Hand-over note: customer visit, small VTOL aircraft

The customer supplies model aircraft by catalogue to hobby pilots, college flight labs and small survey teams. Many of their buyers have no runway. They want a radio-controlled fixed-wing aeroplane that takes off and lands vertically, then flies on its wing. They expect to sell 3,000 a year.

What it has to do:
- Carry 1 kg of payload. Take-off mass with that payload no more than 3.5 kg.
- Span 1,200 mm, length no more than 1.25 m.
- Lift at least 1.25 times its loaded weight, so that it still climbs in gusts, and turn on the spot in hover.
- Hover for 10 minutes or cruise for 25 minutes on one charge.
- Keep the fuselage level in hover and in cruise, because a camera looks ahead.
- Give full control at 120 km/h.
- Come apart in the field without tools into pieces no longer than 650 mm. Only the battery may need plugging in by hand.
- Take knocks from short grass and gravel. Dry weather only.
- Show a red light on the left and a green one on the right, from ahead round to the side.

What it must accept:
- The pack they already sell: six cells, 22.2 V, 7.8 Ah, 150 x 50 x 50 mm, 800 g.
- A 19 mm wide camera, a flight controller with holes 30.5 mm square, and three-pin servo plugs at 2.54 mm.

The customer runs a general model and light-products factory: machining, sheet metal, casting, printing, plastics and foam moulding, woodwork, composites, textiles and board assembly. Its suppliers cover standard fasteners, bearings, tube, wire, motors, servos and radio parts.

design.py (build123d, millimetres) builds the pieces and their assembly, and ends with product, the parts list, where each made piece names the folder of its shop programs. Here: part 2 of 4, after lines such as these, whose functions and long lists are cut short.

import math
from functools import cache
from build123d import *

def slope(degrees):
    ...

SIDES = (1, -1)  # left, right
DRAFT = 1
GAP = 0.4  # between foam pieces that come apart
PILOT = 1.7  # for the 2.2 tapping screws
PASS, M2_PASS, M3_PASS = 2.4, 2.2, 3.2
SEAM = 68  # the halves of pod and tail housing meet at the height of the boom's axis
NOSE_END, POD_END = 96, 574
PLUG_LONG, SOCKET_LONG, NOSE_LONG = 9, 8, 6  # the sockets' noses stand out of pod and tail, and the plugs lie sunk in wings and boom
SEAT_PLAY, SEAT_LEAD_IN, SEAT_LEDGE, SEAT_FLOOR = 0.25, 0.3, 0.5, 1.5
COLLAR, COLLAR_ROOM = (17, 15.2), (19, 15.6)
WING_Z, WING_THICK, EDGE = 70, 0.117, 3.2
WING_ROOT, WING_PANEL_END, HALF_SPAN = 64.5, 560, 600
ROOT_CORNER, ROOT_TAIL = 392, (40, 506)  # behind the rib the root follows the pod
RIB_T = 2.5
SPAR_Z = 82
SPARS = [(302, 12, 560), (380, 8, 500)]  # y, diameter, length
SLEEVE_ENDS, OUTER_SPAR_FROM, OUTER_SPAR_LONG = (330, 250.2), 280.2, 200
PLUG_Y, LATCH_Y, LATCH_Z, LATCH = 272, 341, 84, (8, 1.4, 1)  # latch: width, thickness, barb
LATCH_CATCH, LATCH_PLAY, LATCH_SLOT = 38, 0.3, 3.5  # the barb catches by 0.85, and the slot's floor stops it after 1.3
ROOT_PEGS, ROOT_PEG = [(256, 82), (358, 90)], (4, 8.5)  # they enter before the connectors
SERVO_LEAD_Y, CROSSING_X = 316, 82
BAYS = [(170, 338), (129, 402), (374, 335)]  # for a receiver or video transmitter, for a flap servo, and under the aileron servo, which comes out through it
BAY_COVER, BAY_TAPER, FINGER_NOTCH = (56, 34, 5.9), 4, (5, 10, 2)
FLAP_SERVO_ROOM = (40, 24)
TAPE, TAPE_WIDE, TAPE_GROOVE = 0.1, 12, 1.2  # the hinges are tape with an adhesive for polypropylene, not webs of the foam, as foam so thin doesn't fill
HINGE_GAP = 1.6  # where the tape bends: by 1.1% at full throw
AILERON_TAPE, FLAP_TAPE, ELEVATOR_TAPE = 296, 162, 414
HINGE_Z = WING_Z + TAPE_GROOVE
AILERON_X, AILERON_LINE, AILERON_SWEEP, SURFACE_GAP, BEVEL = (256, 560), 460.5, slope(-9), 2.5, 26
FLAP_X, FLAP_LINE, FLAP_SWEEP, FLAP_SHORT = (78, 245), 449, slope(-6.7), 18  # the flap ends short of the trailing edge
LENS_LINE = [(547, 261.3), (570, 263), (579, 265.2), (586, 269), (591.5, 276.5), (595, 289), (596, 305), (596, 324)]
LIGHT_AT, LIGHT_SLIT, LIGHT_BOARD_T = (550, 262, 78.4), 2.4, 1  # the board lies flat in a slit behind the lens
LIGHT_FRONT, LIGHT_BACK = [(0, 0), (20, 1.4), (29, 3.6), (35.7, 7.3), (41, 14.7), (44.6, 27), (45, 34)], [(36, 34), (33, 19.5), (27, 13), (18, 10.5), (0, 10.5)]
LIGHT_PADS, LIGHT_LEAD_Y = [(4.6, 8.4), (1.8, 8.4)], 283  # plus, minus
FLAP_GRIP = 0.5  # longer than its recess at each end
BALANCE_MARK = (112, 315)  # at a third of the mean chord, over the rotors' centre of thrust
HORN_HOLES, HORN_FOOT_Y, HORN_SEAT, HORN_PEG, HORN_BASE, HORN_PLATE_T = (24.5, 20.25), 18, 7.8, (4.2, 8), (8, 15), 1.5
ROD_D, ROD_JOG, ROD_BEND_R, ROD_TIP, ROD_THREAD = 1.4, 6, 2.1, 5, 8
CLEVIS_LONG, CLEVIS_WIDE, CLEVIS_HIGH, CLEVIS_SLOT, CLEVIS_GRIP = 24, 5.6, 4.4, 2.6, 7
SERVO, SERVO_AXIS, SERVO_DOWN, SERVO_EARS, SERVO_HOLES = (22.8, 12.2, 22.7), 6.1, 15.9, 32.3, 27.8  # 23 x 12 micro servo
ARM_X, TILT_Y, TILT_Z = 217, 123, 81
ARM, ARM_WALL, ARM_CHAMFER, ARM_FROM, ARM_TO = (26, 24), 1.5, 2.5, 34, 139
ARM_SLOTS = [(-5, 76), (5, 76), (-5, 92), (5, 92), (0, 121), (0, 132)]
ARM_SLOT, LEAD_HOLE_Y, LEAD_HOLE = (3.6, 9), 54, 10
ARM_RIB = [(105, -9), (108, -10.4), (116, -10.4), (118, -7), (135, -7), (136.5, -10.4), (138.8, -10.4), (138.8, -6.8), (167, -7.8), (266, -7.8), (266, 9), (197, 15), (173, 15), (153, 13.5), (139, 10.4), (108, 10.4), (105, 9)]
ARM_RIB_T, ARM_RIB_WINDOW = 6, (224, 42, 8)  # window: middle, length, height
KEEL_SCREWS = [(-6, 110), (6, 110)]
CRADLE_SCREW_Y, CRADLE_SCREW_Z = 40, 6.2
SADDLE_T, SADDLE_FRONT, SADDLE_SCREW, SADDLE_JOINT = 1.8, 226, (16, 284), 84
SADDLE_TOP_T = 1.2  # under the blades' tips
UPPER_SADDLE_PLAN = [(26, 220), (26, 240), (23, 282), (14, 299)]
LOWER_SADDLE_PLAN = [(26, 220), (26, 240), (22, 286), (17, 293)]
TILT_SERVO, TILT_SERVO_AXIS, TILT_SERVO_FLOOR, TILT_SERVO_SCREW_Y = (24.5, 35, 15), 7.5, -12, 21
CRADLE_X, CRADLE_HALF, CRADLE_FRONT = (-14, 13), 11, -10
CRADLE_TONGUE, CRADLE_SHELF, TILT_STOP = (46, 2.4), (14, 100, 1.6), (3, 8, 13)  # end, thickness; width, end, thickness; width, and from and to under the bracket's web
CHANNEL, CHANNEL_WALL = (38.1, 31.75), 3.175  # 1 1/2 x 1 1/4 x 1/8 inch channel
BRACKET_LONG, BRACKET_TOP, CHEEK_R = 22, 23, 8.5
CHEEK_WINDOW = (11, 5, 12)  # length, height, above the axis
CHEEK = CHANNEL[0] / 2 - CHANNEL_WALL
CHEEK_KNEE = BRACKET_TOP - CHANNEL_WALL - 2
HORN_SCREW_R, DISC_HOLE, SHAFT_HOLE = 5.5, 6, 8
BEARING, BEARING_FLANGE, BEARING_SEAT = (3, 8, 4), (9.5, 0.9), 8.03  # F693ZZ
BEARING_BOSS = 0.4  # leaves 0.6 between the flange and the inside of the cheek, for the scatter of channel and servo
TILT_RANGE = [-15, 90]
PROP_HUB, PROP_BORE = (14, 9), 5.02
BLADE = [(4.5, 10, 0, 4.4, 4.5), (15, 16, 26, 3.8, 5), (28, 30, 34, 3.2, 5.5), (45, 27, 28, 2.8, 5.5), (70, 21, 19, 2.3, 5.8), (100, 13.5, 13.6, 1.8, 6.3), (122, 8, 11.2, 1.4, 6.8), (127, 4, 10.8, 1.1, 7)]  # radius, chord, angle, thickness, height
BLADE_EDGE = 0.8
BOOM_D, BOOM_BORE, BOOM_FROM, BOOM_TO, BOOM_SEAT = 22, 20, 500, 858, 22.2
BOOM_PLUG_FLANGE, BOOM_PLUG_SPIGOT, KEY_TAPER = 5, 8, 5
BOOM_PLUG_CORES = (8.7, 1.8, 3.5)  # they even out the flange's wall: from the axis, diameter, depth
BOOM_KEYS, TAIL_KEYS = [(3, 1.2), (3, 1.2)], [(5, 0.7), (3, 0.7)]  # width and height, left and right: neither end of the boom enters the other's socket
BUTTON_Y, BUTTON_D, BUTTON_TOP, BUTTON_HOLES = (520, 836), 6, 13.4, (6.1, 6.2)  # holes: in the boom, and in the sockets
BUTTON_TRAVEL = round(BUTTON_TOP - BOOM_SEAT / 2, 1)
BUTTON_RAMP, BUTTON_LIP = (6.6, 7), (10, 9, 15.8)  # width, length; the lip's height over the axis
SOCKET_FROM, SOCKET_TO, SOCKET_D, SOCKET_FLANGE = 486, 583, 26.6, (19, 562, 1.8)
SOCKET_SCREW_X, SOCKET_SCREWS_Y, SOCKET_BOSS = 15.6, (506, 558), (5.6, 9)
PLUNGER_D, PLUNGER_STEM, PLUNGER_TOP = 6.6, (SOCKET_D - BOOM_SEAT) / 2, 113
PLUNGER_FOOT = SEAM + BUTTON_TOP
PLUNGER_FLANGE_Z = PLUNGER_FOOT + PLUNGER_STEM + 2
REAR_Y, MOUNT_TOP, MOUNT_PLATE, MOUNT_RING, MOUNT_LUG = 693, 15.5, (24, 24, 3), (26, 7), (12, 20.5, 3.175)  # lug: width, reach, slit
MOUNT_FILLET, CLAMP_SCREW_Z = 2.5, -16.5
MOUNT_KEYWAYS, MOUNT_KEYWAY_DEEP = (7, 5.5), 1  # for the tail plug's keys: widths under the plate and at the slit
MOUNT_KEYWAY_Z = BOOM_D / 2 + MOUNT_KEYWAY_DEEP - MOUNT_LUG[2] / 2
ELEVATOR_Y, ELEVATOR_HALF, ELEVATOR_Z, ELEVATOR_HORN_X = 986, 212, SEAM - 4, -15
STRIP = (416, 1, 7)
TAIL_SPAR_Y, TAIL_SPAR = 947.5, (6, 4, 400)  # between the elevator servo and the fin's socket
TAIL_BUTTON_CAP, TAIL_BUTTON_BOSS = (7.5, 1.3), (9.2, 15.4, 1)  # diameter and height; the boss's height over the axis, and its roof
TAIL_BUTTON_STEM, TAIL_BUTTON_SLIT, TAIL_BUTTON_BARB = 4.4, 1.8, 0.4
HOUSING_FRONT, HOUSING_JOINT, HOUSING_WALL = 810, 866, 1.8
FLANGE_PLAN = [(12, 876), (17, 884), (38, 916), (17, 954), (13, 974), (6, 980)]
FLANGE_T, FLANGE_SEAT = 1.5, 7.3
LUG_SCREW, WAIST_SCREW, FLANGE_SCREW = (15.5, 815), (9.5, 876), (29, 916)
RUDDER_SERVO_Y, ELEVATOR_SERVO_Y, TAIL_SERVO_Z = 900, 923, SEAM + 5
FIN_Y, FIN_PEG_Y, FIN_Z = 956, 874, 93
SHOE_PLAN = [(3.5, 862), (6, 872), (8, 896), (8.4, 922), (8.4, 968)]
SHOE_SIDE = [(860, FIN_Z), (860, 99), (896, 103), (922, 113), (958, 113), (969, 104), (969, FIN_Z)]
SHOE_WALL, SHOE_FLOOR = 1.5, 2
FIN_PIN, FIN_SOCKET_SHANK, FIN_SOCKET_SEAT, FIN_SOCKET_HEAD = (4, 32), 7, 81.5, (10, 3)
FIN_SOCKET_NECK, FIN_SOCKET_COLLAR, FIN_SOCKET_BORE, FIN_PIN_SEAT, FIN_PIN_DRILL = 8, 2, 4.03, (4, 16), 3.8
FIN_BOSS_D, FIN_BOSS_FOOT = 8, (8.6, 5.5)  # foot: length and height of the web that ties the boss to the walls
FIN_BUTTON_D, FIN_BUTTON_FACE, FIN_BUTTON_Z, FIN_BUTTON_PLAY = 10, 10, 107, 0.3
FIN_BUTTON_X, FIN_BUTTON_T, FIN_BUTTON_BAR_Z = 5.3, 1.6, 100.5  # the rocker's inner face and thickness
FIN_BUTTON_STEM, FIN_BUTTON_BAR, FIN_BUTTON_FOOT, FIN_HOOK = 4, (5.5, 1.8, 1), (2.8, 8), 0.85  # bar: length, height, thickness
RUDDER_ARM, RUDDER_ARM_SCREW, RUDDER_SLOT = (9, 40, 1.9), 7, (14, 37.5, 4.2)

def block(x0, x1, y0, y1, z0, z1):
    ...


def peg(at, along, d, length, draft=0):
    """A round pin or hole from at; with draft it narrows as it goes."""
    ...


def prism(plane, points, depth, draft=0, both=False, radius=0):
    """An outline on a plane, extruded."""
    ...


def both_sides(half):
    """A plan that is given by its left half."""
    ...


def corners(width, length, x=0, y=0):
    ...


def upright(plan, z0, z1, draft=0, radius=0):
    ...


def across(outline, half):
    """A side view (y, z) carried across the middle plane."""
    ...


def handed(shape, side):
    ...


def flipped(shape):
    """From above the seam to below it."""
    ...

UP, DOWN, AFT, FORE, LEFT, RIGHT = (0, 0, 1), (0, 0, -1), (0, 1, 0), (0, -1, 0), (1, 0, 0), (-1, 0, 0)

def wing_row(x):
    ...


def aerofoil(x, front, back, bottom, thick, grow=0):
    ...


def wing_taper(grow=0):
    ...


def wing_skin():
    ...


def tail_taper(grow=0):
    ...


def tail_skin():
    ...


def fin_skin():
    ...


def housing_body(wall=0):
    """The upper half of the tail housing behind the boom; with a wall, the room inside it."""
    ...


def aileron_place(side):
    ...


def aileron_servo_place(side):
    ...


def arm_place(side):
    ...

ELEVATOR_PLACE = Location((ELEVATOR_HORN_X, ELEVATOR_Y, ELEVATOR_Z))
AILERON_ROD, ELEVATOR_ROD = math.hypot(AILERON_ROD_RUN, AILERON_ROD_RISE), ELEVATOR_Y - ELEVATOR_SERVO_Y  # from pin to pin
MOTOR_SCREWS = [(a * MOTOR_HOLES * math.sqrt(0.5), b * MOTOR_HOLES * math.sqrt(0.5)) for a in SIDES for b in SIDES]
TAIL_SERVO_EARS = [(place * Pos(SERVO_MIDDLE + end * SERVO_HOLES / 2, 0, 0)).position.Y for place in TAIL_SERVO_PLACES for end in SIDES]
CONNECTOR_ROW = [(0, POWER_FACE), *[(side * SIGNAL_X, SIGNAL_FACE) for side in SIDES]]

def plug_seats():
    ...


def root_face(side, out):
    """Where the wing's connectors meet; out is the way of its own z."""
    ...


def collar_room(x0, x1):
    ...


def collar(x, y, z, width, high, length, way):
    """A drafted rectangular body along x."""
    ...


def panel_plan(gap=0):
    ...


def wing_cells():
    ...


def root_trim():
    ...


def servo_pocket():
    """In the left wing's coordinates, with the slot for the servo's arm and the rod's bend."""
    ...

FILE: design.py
@cache
def wing_ways():
    """All that lies between the wing and its lower panel"""
    (main_y, main_d, _), (rear_y, rear_d, _) = SPARS
    lead_end = aileron_servo_place(1).position.X - SERVO_DOWN + 6
    with BuildPart() as ways:
        add(peg((50, main_y, SPAR_Z), LEFT, main_d + 2.05, SLEEVE_ENDS[0] - 50))
        add(peg((50, main_y, SPAR_Z), LEFT, main_d + 0.05, OUTER_SPAR_FROM + OUTER_SPAR_LONG - 50))
        add(peg((50, rear_y, SPAR_Z), LEFT, rear_d + 2.05, SLEEVE_ENDS[1] - 50))
        add(collar_room(50, CROSSING_X + 4))
        add(block(50, ARM_X, PLUG_Y - 6, PLUG_Y + 5, SPAR_Z - 6, SPAR_Z + 6))
        add(block(ARM_X - ARM[0] / 2 - 0.1, ARM_X, TILT_Y + ARM_TO - 1, PLUG_Y + 5, SPAR_Z - 7.7, SPAR_Z + 9))
        add(prism(Plane.YZ, ARM_RIB, ARM_RIB_T / 2 + 0.05, both=True).moved(arm_place(1)))
        add(block(CROSSING_X - 4, CROSSING_X + 4, PLUG_Y, SERVO_LEAD_Y + 3, SPAR_Z, SPAR_Z + 12))
        add(block(CROSSING_X - 4, lead_end, SERVO_LEAD_Y - 3, SERVO_LEAD_Y + 3, SPAR_Z - 2.5, SPAR_Z + 6.5))
        add(block(lead_end - 7, lead_end, SERVO_LEAD_Y, SERVO_LEAD_Y + 10, SPAR_Z - 7, SPAR_Z + 6.5))
        add(upright([(ARM_X, PLUG_Y - 2), (LIGHT_AT[0], LIGHT_LEAD_Y - 2), (LIGHT_AT[0], LIGHT_LEAD_Y + 2), (ARM_X, PLUG_Y + 2)], SPAR_Z - 4, SPAR_Z))
        add(block(ARM_X - ARM[0] / 2 - 0.1, ARM_X + ARM[0] / 2 + 0.1, 220, TILT_Y + ARM_TO, 50, 120))
        for side in SIDES:
            add(peg((ARM_X + side * SADDLE_SCREW[0], SADDLE_SCREW[1], 50), UP, 8.2, 70))
        add(upright(corners(*FLAP_SERVO_ROOM, *BAYS[1]), WING_Z + 1, SPAR_Z + SERVO[1] / 2 - 1, radius=3))
        add([servo_pocket(), *wing_cells()])
    return ways.part


def light_slit():
    """Open to the front and the tip. At its inner end it breaks into the panel's recess, for the lead."""
    plan = [(-0.2, -40), (60, -40), (60, LIGHT_BACK[0][1]), *LIGHT_BACK[:-1], (7, LIGHT_BACK[-1][1]), (7, 16), (-0.2, 16)]
    return upright(plan, -LIGHT_SLIT / 2, LIGHT_SLIT / 2).moved(Pos(LIGHT_AT))


def behind_hinge(span, line, sweep, ahead=0):
    return [(x, line + sweep * x - ahead) for x in span] + [(x, 540) for x in reversed(span)]


def tape_groove(span, line, sweep):
    half = TAPE_WIDE / 2 + 0.3
    return upright([(x, line + sweep * x - half) for x in span] + [(x, line + sweep * x + half) for x in reversed(span)], 60, HINGE_Z)


def flap_wedge(gap=0, bottom=WING_Z, longer=0):
    sections = []
    for x in (FLAP_X[0] - longer, FLAP_X[1] + longer):
        front, back = FLAP_LINE + FLAP_SWEEP * x + (-1 if gap else 1) * HINGE_GAP / 2, wing_row(x)[2] - FLAP_SHORT + 2 * gap
        sections.append(Wire.make_polygon([(x, front, bottom), (x, back, bottom), (x, back, WING_Z + 3.3 + gap), (x, front, WING_Z + 8 + gap)]))
    return Solid.make_loft(sections, ruled=True)


def lens_plan():
    return [(LENS_LINE[0][0], 240), *LENS_LINE, (620, LENS_LINE[-1][1]), (620, 240)]


@cache
def wing(side):
    if side < 0:
        return handed(wing(1), side)
    with BuildPart() as foam:
        add(wing_skin())
        add([root_trim(), upright(panel_plan(0.1), 50, SPAR_Z)], mode=Mode.SUBTRACT)
        add(wing_ways(), mode=Mode.SUBTRACT)
        add(upright(behind_hinge((AILERON_X[0], AILERON_X[1] - 0.5), AILERON_LINE, AILERON_SWEEP, HINGE_GAP / 2), 50, 120), mode=Mode.SUBTRACT)
        add(flap_wedge(0.3, 60), mode=Mode.SUBTRACT)
        add([tape_groove((AILERON_X[0], AILERON_X[1] - 0.5), AILERON_LINE, AILERON_SWEEP), tape_groove(FLAP_X, FLAP_LINE, FLAP_SWEEP)], mode=Mode.SUBTRACT)
        add([upright(lens_plan(), 50, 120), light_slit()], mode=Mode.SUBTRACT)
    return foam.part


@cache
def wing_panel(side):
    if side < 0:
        return handed(wing_panel(1), side)
    with BuildPart() as panel:
        add(wing_taper())
        add(upright(panel_plan(), 50, SPAR_Z), mode=Mode.INTERSECT)
        add([root_trim(), wing_ways()], mode=Mode.SUBTRACT)
        for x, y in BAYS:
            add(upright(corners(*BAY_COVER[:2], x, y), WING_Z, WING_Z + BAY_COVER[2] + GAP / 2, BAY_TAPER, radius=4), mode=Mode.SUBTRACT)
            add(upright(corners(2 * FINGER_NOTCH[0], FINGER_NOTCH[1], x - BAY_COVER[0] / 2, y), 50, WING_Z + FINGER_NOTCH[2], radius=3), mode=Mode.SUBTRACT)
        x, y, z = LIGHT_AT
        add(block(x - 8, x + 10, y, LIGHT_LEAD_Y + 2, z - LIGHT_SLIT / 2, SPAR_Z), mode=Mode.SUBTRACT)  # for the light's lead
        x, y = BALANCE_MARK
        add(upright([(x - 4, y), (x, y - 6), (x + 4, y), (x, y + 6)], 50, WING_Z + 0.8), mode=Mode.SUBTRACT)
    return panel.part


def horn_seat():
    """About the hinge axis: flats for the horn and its plate, and the hole for the peg."""
    with BuildPart() as seat:
        add(upright(corners(HORN_BASE[0] + 0.3, HORN_BASE[1] + 0.3, 0, HORN_FOOT_Y), HORN_SEAT, 30))
        add(upright(corners(HORN_BASE[0] + 0.3, HORN_BASE[1] + 0.3, 0, HORN_FOOT_Y), -10, HORN_PLATE_T - TAPE_GROOVE))
        add(upright(corners(HORN_PEG[0] + 0.1, HORN_PEG[1] + 0.1, 0, HORN_FOOT_Y), -5, 20))
        add(block(-1.5, 1.5, 0, HORN_FOOT_Y, HORN_SEAT + 2, 30))
    return seat.part


def hinge_bevel():
    """The V above a hinge, which lets the surface rise."""
    front = HINGE_GAP / 2
    return across([(-20, -10), (front, -10), (front, 2), (front + 28 * slope(BEVEL), 30), (-20, 30)], 300)


def aileron(side):
    span = (AILERON_X[0] + SURFACE_GAP, AILERON_X[1] - SURFACE_GAP)
    with BuildPart() as surface:
        add(wing_taper())
        add(upright(behind_hinge(span, AILERON_LINE, AILERON_SWEEP, 5), 50, 120), mode=Mode.INTERSECT)
        add(tape_groove(AILERON_X, AILERON_LINE, AILERON_SWEEP), mode=Mode.SUBTRACT)
        with Locations(aileron_place(1)):
            add([hinge_bevel(), horn_seat()], mode=Mode.SUBTRACT)
    return handed(surface.part, side)


def flap(side):
    """It is delivered shut and without a servo; its ends are squeezed in the recess."""
    with BuildPart() as surface:
        add(flap_wedge(longer=FLAP_GRIP))
        add(tape_groove((FLAP_X[0] - 5, FLAP_X[1] + 5), FLAP_LINE, FLAP_SWEEP), mode=Mode.SUBTRACT)
    return handed(surface.part, side)


def tip_lens(side):
    with BuildPart() as lens:
        add(wing_skin())
        add(Solid.make_loft([Wire.make_polygon([(x + abs(dz) / 60, y - abs(dz) / 60, LIGHT_AT[2] + dz) for x, y in lens_plan()]) for dz in (-12, 0, 12)], ruled=True), mode=Mode.INTERSECT)
        draft = [(HALF_SPAN - 0.05 - abs(dz) * slope(2 * DRAFT), LIGHT_AT[2] + dz) for dz in (-12, 0, 12)]
        add(prism(Plane.XZ, [*draft, (HALF_SPAN + 10, LIGHT_AT[2])], -400), mode=Mode.SUBTRACT)
    return handed(lens.part, side)


def latch_window():
    top, catch = LATCH_Z + LATCH[1], LATCH_CATCH - LATCH_PLAY
    return prism(Plane.XZ.offset(-LATCH_Y), [(catch, top), (catch + 30, top - 0.36), (catch + 30, top + 4), (catch, top + 3.6)], LATCH[0] / 2 + 1, both=True)


def root_rib(side):
    face, (width, thick, barb) = WING_ROOT - RIB_T, LATCH
    catch, top = LATCH_CATCH - LATCH_PLAY, LATCH_Z + thick
    with BuildPart() as rib:
        add(Solid.extrude(Face(aerofoil(face, *wing_row(WING_ROOT)[1:])), (RIB_T, 0, 0)))
        add(block(0, 100, ROOT_CORNER, 600, 0, 200), mode=Mode.SUBTRACT)
        for y, d, _ in SPARS:
            add(peg((face, y, SPAR_Z), LEFT, d + 2.1, RIB_T), mode=Mode.SUBTRACT)
        add(collar(WING_ROOT, PLUG_Y, SPAR_Z, *COLLAR, PLUG_LONG + SEAT_FLOOR - RIB_T, 1))
        add(plug_seats().moved(root_face(1, RIGHT)), mode=Mode.SUBTRACT)
        hook = [(face, LATCH_Z - 0.7), (face, top), (catch, top), (catch, top + barb), (catch - 1, top + barb), (catch - 7, top - 0.3), (catch - 7, LATCH_Z)]
        add(prism(Plane.XZ.offset(-LATCH_Y), hook, width / 2, both=True) & collar(face, LATCH_Y, LATCH_Z, width, 10, face - catch + 8, -1))  # pressed down from inside the pod to free the wing
        add(latch_window(), mode=Mode.SUBTRACT)
        d, length = ROOT_PEG
        for y, z in ROOT_PEGS:
            add([peg((face, y, z), RIGHT, d, length - 1, DRAFT * 0.6), peg((face - length + 1, y, z), RIGHT, d - 0.2, 1, 30)])
    return handed(rib.part, side)


def saddle_hump(grow=0):
    """Round the arm where it enters the wing."""
    return prism(Plane.XY.offset(TILT_Z), corners(ARM[0] + 0.5 + 2 * grow, 100, ARM_X, TILT_Y + ARM_TO + 0.3 + grow - 50), ARM[1] / 2 + grow, DRAFT, both=True)


def saddle_shell(plan, thick, z0, z1):
    with BuildPart() as shell:
        add(wing_taper(thick) & block(ARM_X - 40, ARM_X + 40, 200, 320, 0, 200))
        add(saddle_hump(SADDLE_T))
        add(upright([(ARM_X + x, y) for x, y in both_sides(plan)], z0, z1), mode=Mode.INTERSECT)
        add(block(0, 400, 0, SADDLE_FRONT, 0, 200), mode=Mode.SUBTRACT)
        add([wing_taper(), saddle_hump()], mode=Mode.SUBTRACT)
    return shell.part


def upper_saddle(side):
    with BuildPart() as saddle:
        add(saddle_shell(UPPER_SADDLE_PLAN, SADDLE_TOP_T, TILT_Z, 120))
        for way in SIDES:
            at = (ARM_X + way * SADDLE_SCREW[0], SADDLE_SCREW[1], SADDLE_JOINT)
            add(peg(at, UP, 5.2, 25, -DRAFT) & wing_taper(SADDLE_T / 2))
            add(peg(at, UP, PILOT + 0.1, 12, DRAFT / 2), mode=Mode.SUBTRACT)
    return handed(saddle.part, side)


def lower_saddle(side):
    keel = TILT_Z - ARM[1] / 2
    with BuildPart() as saddle:
        add(saddle_shell(LOWER_SADDLE_PLAN, SADDLE_T, 50, TILT_Z))
        add(prism(Plane.YZ.offset(ARM_X), [(TILT_Y + ARM_TO + 0.8, keel - SADDLE_T), (TILT_Y + ARM_TO + 0.8, keel + 0.8), (286, keel + 0.8), (286, keel - 0.5)], 11, both=True))
        for way in SIDES:
            x, y = ARM_X + way * SADDLE_SCREW[0], SADDLE_SCREW[1]
            add(peg((x, y, keel), UP, 8, SADDLE_JOINT - keel, DRAFT))
            add(peg((x, y, keel - 3), UP, 5.2, SADDLE_JOINT - 2 - keel + 3, DRAFT), mode=Mode.SUBTRACT)
            add(peg((x, y, SADDLE_JOINT), DOWN, PASS, 3), mode=Mode.SUBTRACT)
        with BuildSketch(Plane.XY.offset(keel + 0.5)):
            with Locations((ARM_X, TILT_Y)):
                with Locations(*ARM_SLOTS[-2:]):
                    SlotOverall(ARM_SLOT[1], ARM_SLOT[0], rotation=90)
                with Locations(*KEEL_SCREWS):
                    Circle(PASS / 2)
        extrude(amount=-4, mode=Mode.SUBTRACT)
    return handed(saddle.part, side)


def make_left_wing():
    return wing(1)


def make_right_wing():
    return wing(-1)


def make_left_wing_panel():
    return wing_panel(1)


def make_right_wing_panel():
    return wing_panel(-1)


def make_left_aileron():
    return aileron(1)


def make_right_aileron():
    return aileron(-1)


def make_left_flap():
    return flap(1)


def make_right_flap():
    return flap(-1)


def make_left_lens():
    return tip_lens(1)


def make_right_lens():
    return tip_lens(-1)


def make_left_root_rib():
    return root_rib(1)


def make_right_root_rib():
    return root_rib(-1)


def make_left_upper_saddle():
    return upper_saddle(1)


def make_right_upper_saddle():
    return upper_saddle(-1)


def make_left_lower_saddle():
    return lower_saddle(1)


def make_right_lower_saddle():
    return lower_saddle(-1)


def film(length):
    with BuildPart() as sheet:
        with BuildSketch():
            RectangleRounded(length, TAPE_WIDE, 1)
        extrude(amount=TAPE)
    return sheet.part


def make_aileron_hinge():
    return film(AILERON_TAPE)


def make_flap_hinge():
    return film(FLAP_TAPE)


def make_elevator_hinge():
    return film(ELEVATOR_TAPE)


def make_bay_cover():
    """A tapered plug that lies flush with the wing's underside."""
    with BuildPart() as cover:
        with BuildSketch():
            RectangleRounded(*BAY_COVER[:2], 4)
        extrude(amount=BAY_COVER[2], taper=BAY_TAPER)
    return cover.part


def make_light_board():
    with BuildPart() as board:
        with BuildSketch():
            Polygon(*LIGHT_FRONT, *LIGHT_BACK, align=None)
        extrude(amount=LIGHT_BOARD_T)
    return board.part


def make_arm_rib():
    """Takes the arm's thrust to both spars. It lies flat, with the arm's y and z as its x and y."""
    level, (middle, length, high) = SPAR_Z - TILT_Z, ARM_RIB_WINDOW
    with BuildPart() as rib:
        with BuildSketch():
            Polygon(*ARM_RIB, align=None)
            for y, d, _ in SPARS:
                with Locations((y - TILT_Y, level)):
                    Circle(d / 2 + 1.05, mode=Mode.SUBTRACT)
            with Locations((middle, level + 1)):
                SlotOverall(length, high, mode=Mode.SUBTRACT)
            with Locations((SERVO_LEAD_Y - TILT_Y, level)):  # passes the aileron servo's plug
                SlotOverall(9, 4.5, rotation=90, mode=Mode.SUBTRACT)
            with Locations((PLUG_Y + 0.5 - TILT_Y, level - 2)):  # for the light's lead
                Circle(2.25, mode=Mode.SUBTRACT)
        extrude(amount=ARM_RIB_T)
    return rib.part


# ---------------------------------------------------------------- linkages

def horn_pilot():
    return peg((0, HORN_FOOT_Y, HORN_SEAT - 1), DOWN, 1.6, 40)


def make_control_horn():
    """About the hinge axis, with y aft."""
    foot, top = HORN_FOOT_Y, HORN_SEAT + 1.6
    with BuildPart() as horn:
        add(prism(Plane.YZ, corners(HORN_BASE[1], 1.6, foot, HORN_SEAT + 0.8), HORN_BASE[0] / 2, DRAFT, both=True))
        add(upright(corners(*HORN_PEG, 0, foot), HORN_PLATE_T - TAPE_GROOVE, HORN_SEAT + 0.5))
        with BuildSketch(Plane.YZ):
            Polygon((foot - 5, top - 0.5), (foot + 5, top - 0.5), (2, HORN_HOLES[0] + 1.9), (-1.5, HORN_HOLES[1] - 2.3), align=None)
            with Locations((0, sum(HORN_HOLES) / 2)):
                SlotCenterToCenter(HORN_HOLES[0] - HORN_HOLES[1], 5.6, rotation=90)
            with Locations(*[(0, z) for z in HORN_HOLES]):
                Circle(1.12, mode=Mode.SUBTRACT)
        extrude(amount=1, both=True)
        add(horn_pilot(), mode=Mode.SUBTRACT)
    return horn.part


def make_horn_plate():
    with BuildPart() as plate:
        with BuildSketch():
            RectangleRounded(*HORN_BASE, 1)
            Circle(1.1, mode=Mode.SUBTRACT)
        extrude(amount=HORN_PLATE_T)
        add(peg((0, 0, 0), UP, 4.2, 0.5), mode=Mode.SUBTRACT)
    return plate.part


def clevis_blank():
    """The pin lies along x at the origin, the rod comes from -y."""
    with BuildPart() as clevis:
        with BuildSketch(Plane.YZ):
            with Locations((-6, 0)):
                SlotCenterToCenter(12, CLEVIS_HIGH)
        extrude(amount=CLEVIS_WIDE / 2, both=True)
        with BuildSketch(Plane.XZ.offset(12)):
            RectangleRounded(CLEVIS_WIDE, CLEVIS_HIGH, 1.2)
        with BuildSketch(Plane.XZ.offset(CLEVIS_LONG)):
            RectangleRounded(3.6, 3.6, 1.6)
        loft()
        add(peg((CLEVIS_WIDE / 2, 0, 0), LEFT, 4.2, 2.4))
        add(block(-CLEVIS_SLOT / 2, CLEVIS_SLOT / 2, -10, 5, -5, 5), mode=Mode.SUBTRACT)
    return clevis.part


def make_clevis():
    with BuildPart() as clevis:
        add(clevis_blank())
        add([peg((0, 0, 0), LEFT, 2, 8), peg((0, 0, 0), RIGHT, 2.1, 8)], mode=Mode.SUBTRACT)  # M2
        add(peg((0, -CLEVIS_LONG, 0), AFT, 1.6, CLEVIS_GRIP + 2), mode=Mode.SUBTRACT)  # M1.6
    return clevis.part


def pushrod(run):
    """The Z-bend's middle is the origin; run is the way along y to the clevis pin."""
    end = run - CLEVIS_LONG + CLEVIS_GRIP
    with BuildPart() as rod:
        with BuildLine() as path:
            FilletPolyline((-ROD_JOG / 2, -ROD_TIP), (-ROD_JOG / 2, 0), (ROD_JOG / 2, 0), (ROD_JOG / 2, end), radius=ROD_BEND_R)
        with BuildSketch(Plane.XZ.offset(ROD_TIP)):
            with Locations((-ROD_JOG / 2, 0)):
                Circle(ROD_D / 2)
        sweep(path=path.line)
        add(peg((ROD_JOG / 2, end, 0), FORE, 1.6, ROD_THREAD))  # M1.6
    return rod.part


def make_aileron_rod():
    return pushrod(AILERON_ROD)


def make_elevator_rod():
    return pushrod(ELEVATOR_ROD)


# ---------------------------------------------------------------- arms and rotors

def arm_section(wall=0):
    half, high, corner = ARM[0] / 2 - wall, ARM[1] / 2 - wall, ARM_CHAMFER - 0.6 * wall
    return both_sides([(half - corner, -high), (half, corner - high), (half, high - corner), (half - corner, high)])


def make_arm():
    with BuildPart() as arm:
        with BuildSketch(Plane.XZ.offset(-ARM_TO)):
            Polygon(*arm_section(), align=None)
            Polygon(*arm_section(ARM_WALL), align=None, mode=Mode.SUBTRACT)
        extrude(amount=ARM_TO - ARM_FROM)
        with BuildSketch():
            with Locations(*ARM_SLOTS):
                SlotOverall(ARM_SLOT[1], ARM_SLOT[0], rotation=90)
            with Locations(*KEEL_SCREWS):
                Circle(PILOT / 2)
        extrude(amount=-ARM[1], mode=Mode.SUBTRACT)
        add(peg((0, LEAD_HOLE_Y, 0), RIGHT, LEAD_HOLE, ARM[0]), mode=Mode.SUBTRACT)
        with Locations(*[(0, CRADLE_SCREW_Y, way * CRADLE_SCREW_Z) for way in SIDES]):
            Cylinder(PASS / 2, 2 * ARM[0], rotation=(0, 90, 0), mode=Mode.SUBTRACT)
    return arm.part


def make_servo_cradle():
    """Open to +x. Two tongues reach into the arm, and the servo's lead passes between them. The upper one runs on as a shelf, so that the speed controller is drawn out with the cradle."""
    back, mouth = CRADLE_X
    half, inside, roof = CRADLE_HALF, ARM[0] / 2 - ARM_WALL - 0.05, ARM[1] / 2 - ARM_WALL - 0.03
    outline = [(CRADLE_FRONT, 2.5 - half), (CRADLE_FRONT + 2.5, -half), (ARM_FROM, -half), (ARM_FROM, half), (CRADLE_FRONT + 2.5, half), (CRADLE_FRONT, half - 2.5)]
    blade = lambda end, thick, way: [(y, way * (roof - down)) for y, down in ((ARM_FROM - 2, thick), (end, thick), (end, 0.6), (end - 1.2, 0), (ARM_FROM - 2, 0))]
    with BuildPart() as cradle:
        add([prism(Plane.YZ, outline, depth, DRAFT * 0.6) for depth in (mouth, back)])
        pocket = corners(TILT_SERVO[1] + 3.6, TILT_SERVO[2] + 0.7, TILT_SERVO[1] / 2 - TILT_SERVO_AXIS + 1.45)
        add(prism(Plane.YZ.offset(mouth), pocket, TILT_SERVO_FLOOR - mouth, DRAFT * 0.6), mode=Mode.SUBTRACT)
        add(prism(Plane.YZ.offset(mouth), corners(8, 6, ARM_FROM - 1.5), -mouth, DRAFT), mode=Mode.SUBTRACT)
        for way in SIDES:
            with BuildSketch(Plane.YZ):
                with Locations((CRADLE_SCREW_Y, way * CRADLE_SCREW_Z)):
                    Circle(2.9)
                with Locations((ARM_FROM + 5, way * 7.7)):
                    Rectangle(14, 2.4)
            extrude(amount=inside, both=True, taper=DRAFT * 0.6)
            add(prism(Plane.YZ, blade(*CRADLE_TONGUE, way), 9.5, DRAFT * 0.6, both=True))
            for end in SIDES:
                add(peg((end * inside, CRADLE_SCREW_Y, way * CRADLE_SCREW_Z), (-end, 0, 0), PILOT + 0.05, 9, DRAFT / 2), mode=Mode.SUBTRACT)
        tip = CRADLE_TONGUE[0]
        add([upright([(end * (inside - 0.8), tip + 0.2), (end * (inside + 0.2), tip + 0.2), (end * (inside + 0.2), tip - 1.8)], -half, half) for end in SIDES], mode=Mode.SUBTRACT)  # lead-in
        add(prism(Plane.YZ, blade(*CRADLE_SHELF[1:], 1), CRADLE_SHELF[0] / 2, DRAFT * 0.6, both=True))
        width, *land = TILT_STOP
        front, rear = (tuple((Rot(TILT_RANGE[0], 0, 0) * Pos(0, y, BRACKET_TOP - CHANNEL_WALL)).position)[1:] for y in land)
        add(prism(Plane.YZ, [(front[0] - 1, half - 1), (rear[0] + 4, half - 1), rear, front], width / 2, DRAFT * 0.6, both=True))  # stops the aft tilt with the blades' tips 6 clear of the wing
        add(peg((back, 0, 0), RIGHT, 4.6, BEARING_BOSS))  # bears on the inner ring only
        add([peg((TILT_SERVO_FLOOR, y, 0), RIGHT, 3.1, 5) for y in (0, TILT_SERVO_SCREW_Y)], mode=Mode.SUBTRACT)
    return cradle.part


def make_tilt_bracket():
    """The servo's disc drives the cheek at +x, the bearing sits in the other."""
    length, high, above = CHEEK_WINDOW
    with BuildPart() as bracket:
        with BuildSketch(Plane.YZ):
            Circle(CHEEK_R)
            Polygon(*both_sides([(CHEEK_R, 0), (BRACKET_LONG / 2, CHEEK_KNEE), (BRACKET_LONG / 2, BRACKET_TOP)]), align=None)
            with Locations((0, above)):
                SlotOverall(length, high, mode=Mode.SUBTRACT)
        extrude(amount=CHANNEL[0] / 2, both=True)
        add(block(-CHEEK, CHEEK, -20, 20, -20, BRACKET_TOP - CHANNEL_WALL), mode=Mode.SUBTRACT)
        add([peg((0, 0, 0), RIGHT, BEARING_SEAT, 30), peg((0, 0, 0), LEFT, DISC_HOLE, 30)], mode=Mode.SUBTRACT)
        add([peg((0, way * HORN_SCREW_R, 0), LEFT, M2_PASS, 30) for way in SIDES], mode=Mode.SUBTRACT)
        with BuildSketch(Plane.XY.offset(BRACKET_TOP)):
            Circle(SHAFT_HOLE / 2)
            with Locations(*MOTOR_SCREWS):
                Circle(M3_PASS / 2)
        extrude(amount=-CHANNEL_WALL, mode=Mode.SUBTRACT)
    return bracket.part


def blade_edges(radius, chord, angle, thick, height):
    """The middles of the leading and the trailing edge as (y, z), on the blade at +x of a clockwise propeller."""
    run, rise = chord * math.cos(math.radians(angle)) / 2, chord * math.sin(math.radians(angle)) / 2
    return (-run, height + rise), (run, height - rise)


def blade_section(row):
    radius, thick = row[0], row[3] - BLADE_EDGE
    (y0, z0), (y1, z1) = blade_edges(*row)
    face = lambda way, full: [Vector(radius, y0 + (y1 - y0) * c, z0 + (z1 - z0) * c + way * (BLADE_EDGE / 2 + full * thick * h)) for c, h in ((0, 0), (0.12, 0.65), (0.35, 1), (0.7, 0.65), (1, 0))]
    top, bottom = face(1, 0.75), face(-1, 0.25)
    return Wire([Edge.make_spline(top, parameters=[0, 1, 2, 3, 4]), Edge.make_line(top[-1], bottom[-1]), Edge.make_spline(bottom[::-1], parameters=[0, 1, 2, 3, 4]), Edge.make_line(bottom[0], top[0])])


def propeller(side):
    """10 x 6 inch; side 1 turns clockwise as seen from above. Each is balanced on a mandrel in its reamed bore."""
    blade = Solid.make_loft([blade_section(row) for row in BLADE], ruled=True)
    with BuildPart() as prop:
        add([peg((0, 0, PROP_HUB[1] / 2), way, PROP_HUB[0], PROP_HUB[1] / 2, DRAFT) for way in (UP, DOWN)])
        with PolarLocations(0, 2):
            add(blade)
        add(peg((0, 0, 0), UP, PROP_BORE, PROP_HUB[1]), mode=Mode.SUBTRACT)
    return handed(prop.part, side)


def make_clockwise_propeller():
    return propeller(1)


def make_anticlockwise_propeller():
    return propeller(-1)


# ---------------------------------------------------------------- boom

def key_flank(width):
    """Half the width of a key, at the boom's end and at the back of the flange."""
    return [(width / 2, 0), (width / 2 + BOOM_PLUG_FLANGE * slope(KEY_TAPER), BOOM_PLUG_FLANGE)]


def boom_seat(stop, mouth, z, keys):
    """The bore's lead-in, and the ways for the keys, which lie in the seam. Each way closes on its key's taper as the boom meets its stop."""
    length, way = abs(mouth - stop), math.copysign(1, mouth - stop)
    with BuildPart() as seat:
        add(peg((0, mouth, z), (0, -way, 0), BOOM_SEAT + 1.6, 1, 45))
        for side, (width, high) in zip(SIDES, keys):
            flank = key_flank(width)
            free = flank[-1][0] + 0.15
            flank += [(free, BOOM_PLUG_FLANGE + 2), (free, length - 2), (free + 0.8, length)]
            outline = [(stop + way * along, z + half) for half, along in both_sides(flank)]
            add(prism(Plane.YZ, outline, side * BOOM_D) & peg((0, stop, z), (0, way, 0), BOOM_SEAT + 2 * high, length))
    return seat.part


def button_lip(mouth, z, way):
    """On top of a socket's mouth, which is entered in the direction way."""
    width, length, high = BUTTON_LIP
    side_view = [(mouth, z), (mouth, z + high), (mouth + way * length, z + high - 0.8), (mouth + way * length, z)]
    return across(side_view, width) & upright(corners(width, 3 * length, 0, mouth), z + BOOM_SEAT / 2, z + 2 * high, DRAFT)


def button_ramp(mouth, z, way):
    """Under the lip; it presses the snap button in."""
    (width, length), high = BUTTON_RAMP, BUTTON_TOP + 0.2
    side_view = [(mouth - way, z), (mouth - way, z + high), (mouth, z + high), (mouth + way * length, z + BOOM_D / 2 - 0.6), (mouth + way * length, z)]
    return across(side_view, width) & upright(corners(width, 3 * length, 0, mouth), z + BOOM_D / 2 - 2, z + 2 * high, DRAFT)


def bulkhead(y, z, way):
    """Two walls from y in the direction way. The first stops the boom, both hold the sockets, and the second backs them with a ledge."""
    with BuildPart() as wall:
        for start, end in ((0.12, 2.3), (SOCKET_LONG - 1.5, SOCKET_LONG + SEAT_FLOOR)):
            add(upright(corners(30, end - start, 0, y + way * (start + end) / 2), z, z + 14, -DRAFT * 0.6))
        add(peg((0, y - 15, z), AFT, SOCKET_D - 0.2, 30), mode=Mode.INTERSECT)
        for x, (width, high) in CONNECTOR_ROW:
            add(upright(corners(width + SEAT_PLAY, 2 * SOCKET_LONG + SEAT_PLAY, x, y), z, z + high / 2 + 0.03, DRAFT), mode=Mode.SUBTRACT)
            add(upright(corners(width + SEAT_PLAY - 2 * SEAT_LEDGE, 30, x, y), z, z + high / 2 - SEAT_LEDGE, DRAFT), mode=Mode.SUBTRACT)
    return wall.part


def make_boom_socket():
    """One half, above its axis; the other is the same piece turned over, and each takes two of the four screws."""
    (half, end, thick), (boss_d, boss_high) = SOCKET_FLANGE, SOCKET_BOSS
    with BuildPart() as socket:
        add([peg((0, SOCKET_FROM, 0), AFT, SOCKET_D, POD_END - SOCKET_FROM), peg((0, POD_END, 0), AFT, SOCKET_D + 2.4, SOCKET_TO - POD_END)])
        chamfer(socket.edges().group_by(Axis.Y)[-1], 1.2)
        add(block(-half, half, SOCKET_FROM, end, 0, thick))
        split(bisect_by=Plane.XY)
        add(button_lip(SOCKET_TO, 0, -1))
        for y in SOCKET_SCREWS_Y:
            add([peg((SOCKET_SCREW_X, y, 0), UP, boss_d, boss_high, DRAFT), upright(corners(7, 2.6, SOCKET_SCREW_X - 4.5, y), 0, boss_high - 1, DRAFT)])
            add([peg((SOCKET_SCREW_X, y, 0), UP, PILOT + 0.1, boss_high, DRAFT / 2), peg((-SOCKET_SCREW_X, y, 0), UP, PASS, thick)], mode=Mode.SUBTRACT)
        add([peg((0, SOCKET_FROM, 0), AFT, BOOM_SEAT, SOCKET_TO - SOCKET_FROM), boom_seat(BOOM_FROM, SOCKET_TO, 0, BOOM_KEYS), button_ramp(SOCKET_TO, 0, -1)], mode=Mode.SUBTRACT)
        add(bulkhead(BOOM_FROM, 0, -1))
        add(peg((0, BUTTON_Y[0], 5), UP, BUTTON_HOLES[1], 12), mode=Mode.SUBTRACT)
        for y in (SOCKET_FROM + 6, end - 14):
            add(peg((half - 2.6, y, 0), DOWN, 1.9, 1.6))
            add(peg((2.6 - half, y, 0), UP, 2, thick), mode=Mode.SUBTRACT)
    return socket.part

def end_plug(keys):
    """Closes an end of the boom and carries its connectors; the face is z = 0, and the keys point to +x and -x."""
    back, end = -BOOM_PLUG_FLANGE, -BOOM_PLUG_FLANGE - BOOM_PLUG_SPIGOT
    with BuildPart() as plug:
        add(peg((0, 0, back), UP, BOOM_D, BOOM_PLUG_FLANGE, DRAFT * 0.6))
        chamfer(plug.edges().group_by(Axis.Z)[-1], 0.6)
        for side, (width, high) in zip(SIDES, keys):
            outline = [(half, -along) for half, along in both_sides(key_flank(width))]
            add(prism(Plane.YZ, outline, side * BOOM_D) & peg((0, 0, back), UP, BOOM_D + 2 * high, BOOM_PLUG_FLANGE, DRAFT))
        add(peg((0, 0, back), DOWN, BOOM_BORE - 0.04, BOOM_PLUG_SPIGOT, DRAFT * 0.6))
        chamfer(plug.edges().group_by(Axis.Z)[0], 0.4)
        add([peg((0, 0, end), UP, 17.3, -end - PLUG_LONG - SEAT_FLOOR, DRAFT), plug_seats()], mode=Mode.SUBTRACT)
        with PolarLocations(BOOM_PLUG_CORES[0], 4):
            add(peg((0, 0, 0), DOWN, *BOOM_PLUG_CORES[1:], DRAFT), mode=Mode.SUBTRACT)
    return plug.part


def make_boom_plug():
    return end_plug(BOOM_KEYS)


def make_tail_plug():
    """It faces aft, so that its +x is the right. Its middle seat stays free for added equipment."""
    return end_plug(TAIL_KEYS[::-1])


def make_release_button():
    """Stands on the boom's snap button, so that it can be pressed from outside the pod. Its flange lands on the socket as the snap button comes flush with the bore."""
    flange, top = PLUNGER_FLANGE_Z - PLUNGER_FOOT, PLUNGER_TOP - PLUNGER_FOOT
    with BuildPart() as button:
        add(peg((0, 0, flange), UP, PLUNGER_D, top - flange, DRAFT * 0.6))
        fillet(button.edges().group_by(Axis.Z)[-1], 1)
        add([peg((0, 0, flange), DOWN, 10, 2), peg((0, 0, PLUNGER_STEM), DOWN, 5.8, PLUNGER_STEM, 8)])
        add(peg((0, 0, 0), UP, 3.4, top - 2, DRAFT * 0.6), mode=Mode.SUBTRACT)
    return button.part


def make_tail_button():
    """Stands on the rear snap button. Its split stem snaps into the housing, and its cap lands on the boss as the snap button comes flush with the bore."""
    (cap_d, cap_high), (_, boss_top, roof), stem = TAIL_BUTTON_CAP, TAIL_BUTTON_BOSS, TAIL_BUTTON_STEM / 2
    barb, cap = boss_top - roof - BUTTON_TOP - 0.1, boss_top - BUTTON_TOP + BUTTON_TRAVEL
    with BuildPart() as button:
        with BuildSketch(Plane.XZ):
            Polygon((0, 0), (stem - 0.1, 0), (stem + TAIL_BUTTON_BARB, barb - 0.1), (stem + TAIL_BUTTON_BARB, barb), (stem, barb), (stem, cap), (cap_d / 2, cap), (cap_d / 2, cap + cap_high - 0.5),
                    (cap_d / 2 - 0.5, cap + cap_high - 0.1), (0, cap + cap_high), align=None)
        revolve(axis=Axis.Z)
        add(block(-TAIL_BUTTON_SLIT / 2, TAIL_BUTTON_SLIT / 2, -cap_d, cap_d, -1, cap), mode=Mode.SUBTRACT)
        add([block(-cap_d, cap_d, way * (stem - 0.3), way * cap_d, -1, cap) for way in SIDES], mode=Mode.SUBTRACT)
    return button.part


def mount_outline():
    """Half of the rear mount, seen along the boom, from the plate down to the lug: (x, z), with the radius where an arc leads there."""
    ring, (lug_wide, lug_reach, _), under = MOUNT_RING[0] / 2, MOUNT_LUG, MOUNT_TOP - MOUNT_PLATE[2]
    apart = ring + MOUNT_FILLET
    neck = (math.sqrt(apart ** 2 - (under - MOUNT_FILLET) ** 2), under - MOUNT_FILLET)
    root = (lug_wide / 2 + MOUNT_FILLET, -math.sqrt(apart ** 2 - (lug_wide / 2 + MOUNT_FILLET) ** 2))
    touch = lambda centre: (centre[0] * ring / apart, centre[1] * ring / apart)
    return [(neck[0], under), (*touch(neck), -MOUNT_FILLET), (*touch(root), ring), (lug_wide / 2, root[1], -MOUNT_FILLET), (lug_wide / 2, -lug_reach)]


def make_rear_mount():
    """A slit ring on the boom, which lies along y, under the plate for the motor. To change the motor it is loosened, turned to the left and slid off over the tail plug."""
    (width, length, thick), (_, lug_reach, slit), half = MOUNT_PLATE, MOUNT_LUG, mount_outline()
    with BuildPart() as mount:
        with BuildSketch(Plane.XZ):
            with BuildLine():
                for start, end in zip([(0, half[0][1]), *half], [*half, (0, -lug_reach)]):
                    RadiusArc(start[:2], end[:2], end[2]) if len(end) == 3 else Line(start[:2], end)
                mirror(about=Plane.YZ)
            make_face()
            Circle(BOOM_D / 2, mode=Mode.SUBTRACT)
            Polygon(*corners(slit, lug_reach, 0, -lug_reach / 2), align=None, mode=Mode.SUBTRACT)
            for way, wide in zip(SIDES, MOUNT_KEYWAYS):
                with Locations((0, way * MOUNT_KEYWAY_Z)):
                    SlotOverall(wide, slit, mode=Mode.SUBTRACT)
        extrude(amount=MOUNT_RING[1] / 2, both=True)
        add(upright(corners(width, length), MOUNT_TOP - thick, MOUNT_TOP))
        add([peg((x, y, MOUNT_TOP), DOWN, M3_PASS, thick) for x, y in MOTOR_SCREWS], mode=Mode.SUBTRACT)
        add([peg((0, 0, CLAMP_SCREW_Z), LEFT, M3_PASS, 10), peg((0, 0, CLAMP_SCREW_Z), RIGHT, 3, 10)], mode=Mode.SUBTRACT)  # M3
    return mount.part


# ---------------------------------------------------------------- tail

def elevator_groove(half):
    return block(-half, half, ELEVATOR_Y - TAPE_WIDE / 2 - 0.3, ELEVATOR_Y + TAPE_WIDE / 2 + 0.3, 50, ELEVATOR_Z)


def tail_spar_room():
    d, _, length = TAIL_SPAR
    return peg((-length / 2, TAIL_SPAR_Y, SEAM), LEFT, d, length)


def make_tailplane():
    """Moulded round its spar."""
    with BuildPart() as foam:
        add(tail_skin())
        add(block(-ELEVATOR_HALF, ELEVATOR_HALF, ELEVATOR_Y - HINGE_GAP / 2, 1100, 50, 90), mode=Mode.SUBTRACT)
        add(elevator_groove(ELEVATOR_HALF), mode=Mode.SUBTRACT)
        add(block(-STRIP[0] / 2, STRIP[0] / 2, ELEVATOR_Y - HINGE_GAP / 2 - STRIP[1], ELEVATOR_Y, ELEVATOR_Z, 90), mode=Mode.SUBTRACT)
        add(upright(both_sides([(13.6, 860), (13.6, 881), (8.6, 885), (8.6, FIN_Y + 6)]), 50, 90), mode=Mode.SUBTRACT)  # for the servos
        add([peg((side * FLANGE_SCREW[0], FLANGE_SCREW[1], 50), UP, 5.8, 40) for side in SIDES], mode=Mode.SUBTRACT)
        add(tail_spar_room(), mode=Mode.SUBTRACT)
    return foam.part


def make_elevator():
    half = ELEVATOR_HALF - SURFACE_GAP
    with BuildPart() as surface:
        add(tail_taper())
        add(block(-half, half, ELEVATOR_Y - 5, 1100, 50, 90), mode=Mode.INTERSECT)
        add(elevator_groove(ELEVATOR_HALF), mode=Mode.SUBTRACT)
        with Locations(ELEVATOR_PLACE):
            add([hinge_bevel(), horn_seat()], mode=Mode.SUBTRACT)
    return surface.part


@cache
def housing_shell():
    """What both halves of the tail housing share, above the seam."""
    with BuildPart() as shell:
        add(Solid.make_cone(13.8, 14.2, HOUSING_JOINT - HOUSING_FRONT, Plane((0, HOUSING_FRONT, SEAM), z_dir=AFT)))
        add(peg((0, HOUSING_FRONT, SEAM), AFT, 29.6, 9))
        split(bisect_by=Plane.XY.offset(SEAM))
        add(housing_body())
        add(tail_taper(FLANGE_T) & upright(both_sides(FLANGE_PLAN), SEAM, 90))
        add(tail_taper(), mode=Mode.SUBTRACT)
        add(housing_body(HOUSING_WALL), mode=Mode.SUBTRACT)
        add([peg((0, HOUSING_FRONT, SEAM), AFT, BOOM_SEAT, HOUSING_JOINT - HOUSING_FRONT), boom_seat(BOOM_TO, HOUSING_FRONT, SEAM, TAIL_KEYS)], mode=Mode.SUBTRACT)
        add(bulkhead(BOOM_TO, SEAM, 1))
    return shell.part


def tail_button_room():
    """For the snap button and the barbs of the tail button."""
    _, top, roof = TAIL_BUTTON_BOSS
    return peg((0, BUTTON_Y[1], SEAM + top - roof), DOWN, BUTTON_HOLES[1], 6)


def make_tail_housing_top():
    window = (RUDDER_SERVO_Y + SERVO_AXIS - SERVO[0] - 0.5, ELEVATOR_SERVO_Y - SERVO_AXIS + SERVO[0] + 0.5)
    with BuildPart() as top:
        add(housing_shell())
        for side in SIDES:
            add(peg((side * LUG_SCREW[0], LUG_SCREW[1], SEAM), UP, 6.4, 8, DRAFT))
            add(peg((side * WAIST_SCREW[0], WAIST_SCREW[1], SEAM), UP, 5.2, 14, -DRAFT) & housing_body(HOUSING_WALL / 2))
            add(peg((side * FLANGE_SCREW[0], FLANGE_SCREW[1], SEAM + FLANGE_SEAT + 0.5), DOWN, 5.4, 2 * FLANGE_SEAT + 0.5, DRAFT))
            for (x, y), z, deep in ((LUG_SCREW, SEAM, 6.8), (WAIST_SCREW, SEAM, 6.8), (FLANGE_SCREW, SEAM - FLANGE_SEAT, 13)):
                add(peg((side * x, y, z), UP, PILOT + 0.05, deep, DRAFT / 2), mode=Mode.SUBTRACT)
        add(peg((0, FIN_Y, FIN_SOCKET_SEAT), DOWN, 11, FIN_SOCKET_SEAT - SEAM, DRAFT))
        add(peg((0, FIN_Y, FIN_SOCKET_SEAT), DOWN, FIN_SOCKET_SHANK + 0.3, FIN_SOCKET_SEAT - SEAM, DRAFT * 0.55), mode=Mode.SUBTRACT)
        add(upright(corners(SERVO[1] + 0.8, window[1] - window[0], 0, sum(window) / 2), SEAM + 8, 90, radius=1), mode=Mode.SUBTRACT)
        bore = peg((0, HOUSING_FRONT, SEAM), AFT, BOOM_SEAT + 2, BOOM_TO - HOUSING_FRONT)
        add([button_lip(HOUSING_FRONT, SEAM, 1) - bore, peg((0, BUTTON_Y[1], SEAM + TAIL_BUTTON_BOSS[1]), DOWN, TAIL_BUTTON_BOSS[0], 3.5, -5 * DRAFT) - bore])
        add([button_ramp(HOUSING_FRONT, SEAM, 1), tail_button_room(), peg((0, BUTTON_Y[1], SEAM), UP, TAIL_BUTTON_STEM + 0.2, 20)], mode=Mode.SUBTRACT)
    return top.part


def make_tail_housing_bottom():
    with BuildPart() as bottom:
        add(flipped(housing_shell()))
        for side in SIDES:
            add(peg((side * LUG_SCREW[0], LUG_SCREW[1], SEAM), DOWN, 6.4, 4, DRAFT))
            add(flipped(peg((side * WAIST_SCREW[0], WAIST_SCREW[1], SEAM), UP, 7, 14, -DRAFT) & housing_body(HOUSING_WALL / 2)))
            add(peg((side * FLANGE_SCREW[0], FLANGE_SCREW[1], SEAM - FLANGE_SEAT), DOWN, 6, 2))
            add(peg((side * FLANGE_SCREW[0], FLANGE_SCREW[1], SEAM - FLANGE_SEAT), UP, 5.4, 2), mode=Mode.SUBTRACT)
            for x, y in (LUG_SCREW, WAIST_SCREW):
                add(peg((side * x, y, SEAM - 4), DOWN, 4.5, 14, -DRAFT), mode=Mode.SUBTRACT)
            for x, y in (LUG_SCREW, WAIST_SCREW, FLANGE_SCREW):
                add(peg((side * x, y, SEAM), DOWN, PASS, 14), mode=Mode.SUBTRACT)
        for y in TAIL_SERVO_EARS:
            add(peg((0, y, TAIL_SERVO_Z), DOWN, 4, 17.5, -DRAFT * 0.6))
            add(peg((0, y, TAIL_SERVO_Z), DOWN, 1.65, 8, DRAFT / 2), mode=Mode.SUBTRACT)
        add(upright(corners(7, 12, 0, 932), 50, SEAM - 10.5, radius=2), mode=Mode.SUBTRACT)  # seat for an optional tail wheel
    return bottom.part


def shoe_plan(inset):
    plan = [(x - inset, y + inset * ((k == 0) - (k == len(SHOE_PLAN) - 1))) for k, (x, y) in enumerate(SHOE_PLAN)]
    return both_sides(plan)


def make_fin():
    with BuildPart() as fin:
        add(fin_skin())
        add(across([(962, FIN_Z - 1), (968.2, FIN_Z + 2), (1060, 110), (1060, 80), (962, 80)], 20), mode=Mode.SUBTRACT)  # clears the elevator
        rebate = across([(850, 80), (850, SHOE_SIDE[1][1]), *SHOE_SIDE[1:-1], (SHOE_SIDE[-1][0], 80)], 20) - upright(shoe_plan(SHOE_WALL + 0.1), FIN_Z + SHOE_FLOOR, 120)
        add(rebate, mode=Mode.SUBTRACT)
        bars, pad = FIN_BUTTON_STEM / 2 + FIN_BUTTON_BAR[0] + FIN_BUTTON_FOOT[0] + 0.7, FIN_BUTTON_D / 2 + 0.6
        rockers = [(bars, 80), (bars, FIN_BUTTON_BAR_Z + FIN_BUTTON_FOOT[1] / 2 + 0.5), (pad, FIN_BUTTON_Z), (pad, FIN_BUTTON_Z + pad)]
        add(across([(FIN_Y + y, z) for y, z in both_sides(rockers)], 20), mode=Mode.SUBTRACT)
    return fin.part


def make_fin_shoe():
    """The fin's root fitting: its peg runs in the rudder arm, its boss takes the pivot pin, and a button drops into the notch in each side."""
    with BuildPart() as shoe:
        add(upright(shoe_plan(-0.3), FIN_Z, 114, DRAFT * 0.6))
        add(across(SHOE_SIDE, 20), mode=Mode.INTERSECT)
        add(upright(shoe_plan(SHOE_WALL), FIN_Z + SHOE_FLOOR, 114, -DRAFT * 0.6), mode=Mode.SUBTRACT)
        add(upright(corners(2 * SHOE_PLAN[-1][0] - SHOE_WALL, FIN_BOSS_FOOT[0], 0, FIN_Y), FIN_Z + 1, FIN_Z + FIN_BOSS_FOOT[1], DRAFT))
        pad, stem = FIN_BUTTON_D / 2 + FIN_BUTTON_PLAY, FIN_BUTTON_STEM / 2 + FIN_BUTTON_PLAY
        for side in SIDES:
            with BuildSketch(Plane.YZ.offset(side * FIN_BOSS_D / 2)), Locations((FIN_Y, 0)):
                with Locations((0, FIN_BUTTON_Z)):
                    Circle(pad)
                Polygon(*both_sides([(stem, FIN_Z - 1), (stem + 0.15, FIN_BUTTON_Z), (pad, FIN_BUTTON_Z), (pad + 0.2, FIN_BUTTON_Z + 2 * pad)]), align=None)
            extrude(amount=side * FIN_BUTTON_FACE, mode=Mode.SUBTRACT)
        add(peg((0, FIN_Y, FIN_Z + 1), UP, FIN_BOSS_D - 0.1, FIN_PIN_SEAT[1] + 2.5, DRAFT * 0.6))
        d, deep = FIN_PIN_SEAT
        add([peg((0, FIN_Y, FIN_Z), UP, d, deep), peg((0, FIN_Y, FIN_Z), UP, FIN_PIN_DRILL, deep + 0.5)], mode=Mode.SUBTRACT)
        add(Solid.make_cone(FIN_PIN_DRILL / 2, 0, 0.3 * FIN_PIN_DRILL, Plane((0, FIN_Y, FIN_Z + deep + 0.5))), mode=Mode.SUBTRACT)
        add(peg((0, FIN_PEG_Y, FIN_Z), DOWN, RUDDER_SLOT[2] - 0.2, 5.5))
    return shoe.part


def fin_button_hollow():
    return peg((FIN_BUTTON_X, 0, FIN_BUTTON_Z), LEFT, FIN_BUTTON_D - 3, FIN_BUTTON_FACE - FIN_BUTTON_X - FIN_BUTTON_T, DRAFT)


def make_fin_button():
    """A rocker whose feet are glued inside the shoe's wall. Its two bars lie over the catch, so that a pull doesn't open it.
    Pressed until it meets the shoe's boss, the pad twists them and swings the hook 1.4 out from under the socket's head."""
    head, inner, (length, high, thick) = FIN_Z - 0.2 - FIN_SOCKET_HEAD[1], FIN_BUTTON_X, FIN_BUTTON_BAR
    between, outer = FIN_BUTTON_STEM + 2 * length, inner + FIN_BUTTON_T
    with BuildPart() as button:
        add(peg((inner, 0, FIN_BUTTON_Z), LEFT, FIN_BUTTON_D, FIN_BUTTON_FACE - inner, DRAFT))
        fillet(button.edges().group_by(Axis.X)[-1], 0.6)
        with BuildSketch(Plane.YZ.offset(inner)):
            Polygon(*both_sides([(FIN_BUTTON_STEM / 2, head - 3), (FIN_BUTTON_STEM / 2, FIN_BUTTON_Z)]), align=None)
            with Locations((0, FIN_BUTTON_BAR_Z)), GridLocations(between + FIN_BUTTON_FOOT[0], 0, 2, 1):
                RectangleRounded(*FIN_BUTTON_FOOT, 1)
        extrude(amount=FIN_BUTTON_T)
        add(block(inner, inner + thick, -between / 2 - 1, between / 2 + 1, FIN_BUTTON_BAR_Z - high / 2, FIN_BUTTON_BAR_Z + high / 2))
        reach = FIN_SOCKET_HEAD[0] / 2 - FIN_HOOK
        add(prism(Plane.XZ, [(outer, head - 0.2), (reach, head - 0.2), (reach, head - 0.7), (inner, head - 3), (outer, head - 3)], FIN_BUTTON_STEM / 2, both=True))
        add(fin_button_hollow(), mode=Mode.SUBTRACT)
    return button.part


def make_fin_socket():
    """Its shoulder is z = 0."""
    head_d, head_high = FIN_SOCKET_HEAD
    top, bottom = FIN_Z - 0.2 - FIN_SOCKET_SEAT, SEAM - FIN_SOCKET_SEAT
    with BuildPart() as socket:
        with BuildSketch(Plane.XZ):
            Polygon((0, bottom), (FIN_SOCKET_SHANK / 2 - 0.3, bottom), (FIN_SOCKET_SHANK / 2, bottom + 0.3), (FIN_SOCKET_SHANK / 2, 0), (head_d / 2, 0), (head_d / 2, FIN_SOCKET_COLLAR),
                    (FIN_SOCKET_NECK / 2, FIN_SOCKET_COLLAR), (FIN_SOCKET_NECK / 2, top - head_high), (head_d / 2, top - head_high), (head_d / 2, top - 0.5), (head_d / 2 - 0.5, top), (0, top), align=None)
        revolve(axis=Axis.Z)
        add(peg((0, 0, bottom), UP, FIN_SOCKET_BORE, top - bottom), mode=Mode.SUBTRACT)
    return socket.part


def make_rudder_arm():
    """On the servo's cross arm, pointing to +x."""
    width, reach, thick = RUDDER_ARM
    tail = RUDDER_ARM_SCREW + 3.5
    with BuildPart() as arm:
        with BuildSketch():
            with Locations(((reach - tail) / 2, 0)):
                SlotOverall(reach + tail, width)
            with Locations((sum(RUDDER_SLOT[:2]) / 2, 0)):
                SlotOverall(RUDDER_SLOT[1] - RUDDER_SLOT[0], RUDDER_SLOT[2], mode=Mode.SUBTRACT)
            Circle(2.2, mode=Mode.SUBTRACT)
            with GridLocations(2 * RUDDER_ARM_SCREW, 0, 2, 1):
                Circle(1.1, mode=Mode.SUBTRACT)
        extrude(amount=thick)
    return arm.part


# ---------------------------------------------------------------- bought pieces

def screw(d, length, head_d, head_high, point=False, socket=0):
    """Pan or button head; the face that bears is z = 0."""
    tip = (0.2, 0.8 * d) if point else (0.38 * d, 0.12 * d)
    with BuildPart() as part:
        with BuildSketch(Plane.XZ):
            Polygon((0, -length), (tip[0], -length), (d / 2, tip[1] - length), (d / 2, 0), (head_d / 2, 0), (head_d / 2, 0.4 * head_high), (0.3 * head_d, head_high), (0, head_high), align=None)
        revolve(axis=Axis.Z)
        with BuildSketch(Plane.XY.offset(head_high)):
            if socket:
                RegularPolygon(socket / 2, 6, major_radius=False)
            else:
                Rectangle(d, 0.25 * d)
                Rectangle(0.25 * d, d)
        extrude(amount=-0.6 * head_high, mode=Mode.SUBTRACT)
    return part.part


def tube(d, bore, length, lead_in=0):
    with BuildPart() as part:
        with BuildSketch():
            Circle(d / 2)
            if bore:
                Circle(bore / 2, mode=Mode.SUBTRACT)
        extrude(amount=length)
        if lead_in:
            chamfer(part.edges().filter_by(GeomType.CIRCLE), lead_in)
    return part.part


def brick(width, length, high, radius=1):
    with BuildPart() as part:
        with BuildSketch():
            RectangleRounded(width, length, radius)
        extrude(amount=high)
    return part.part
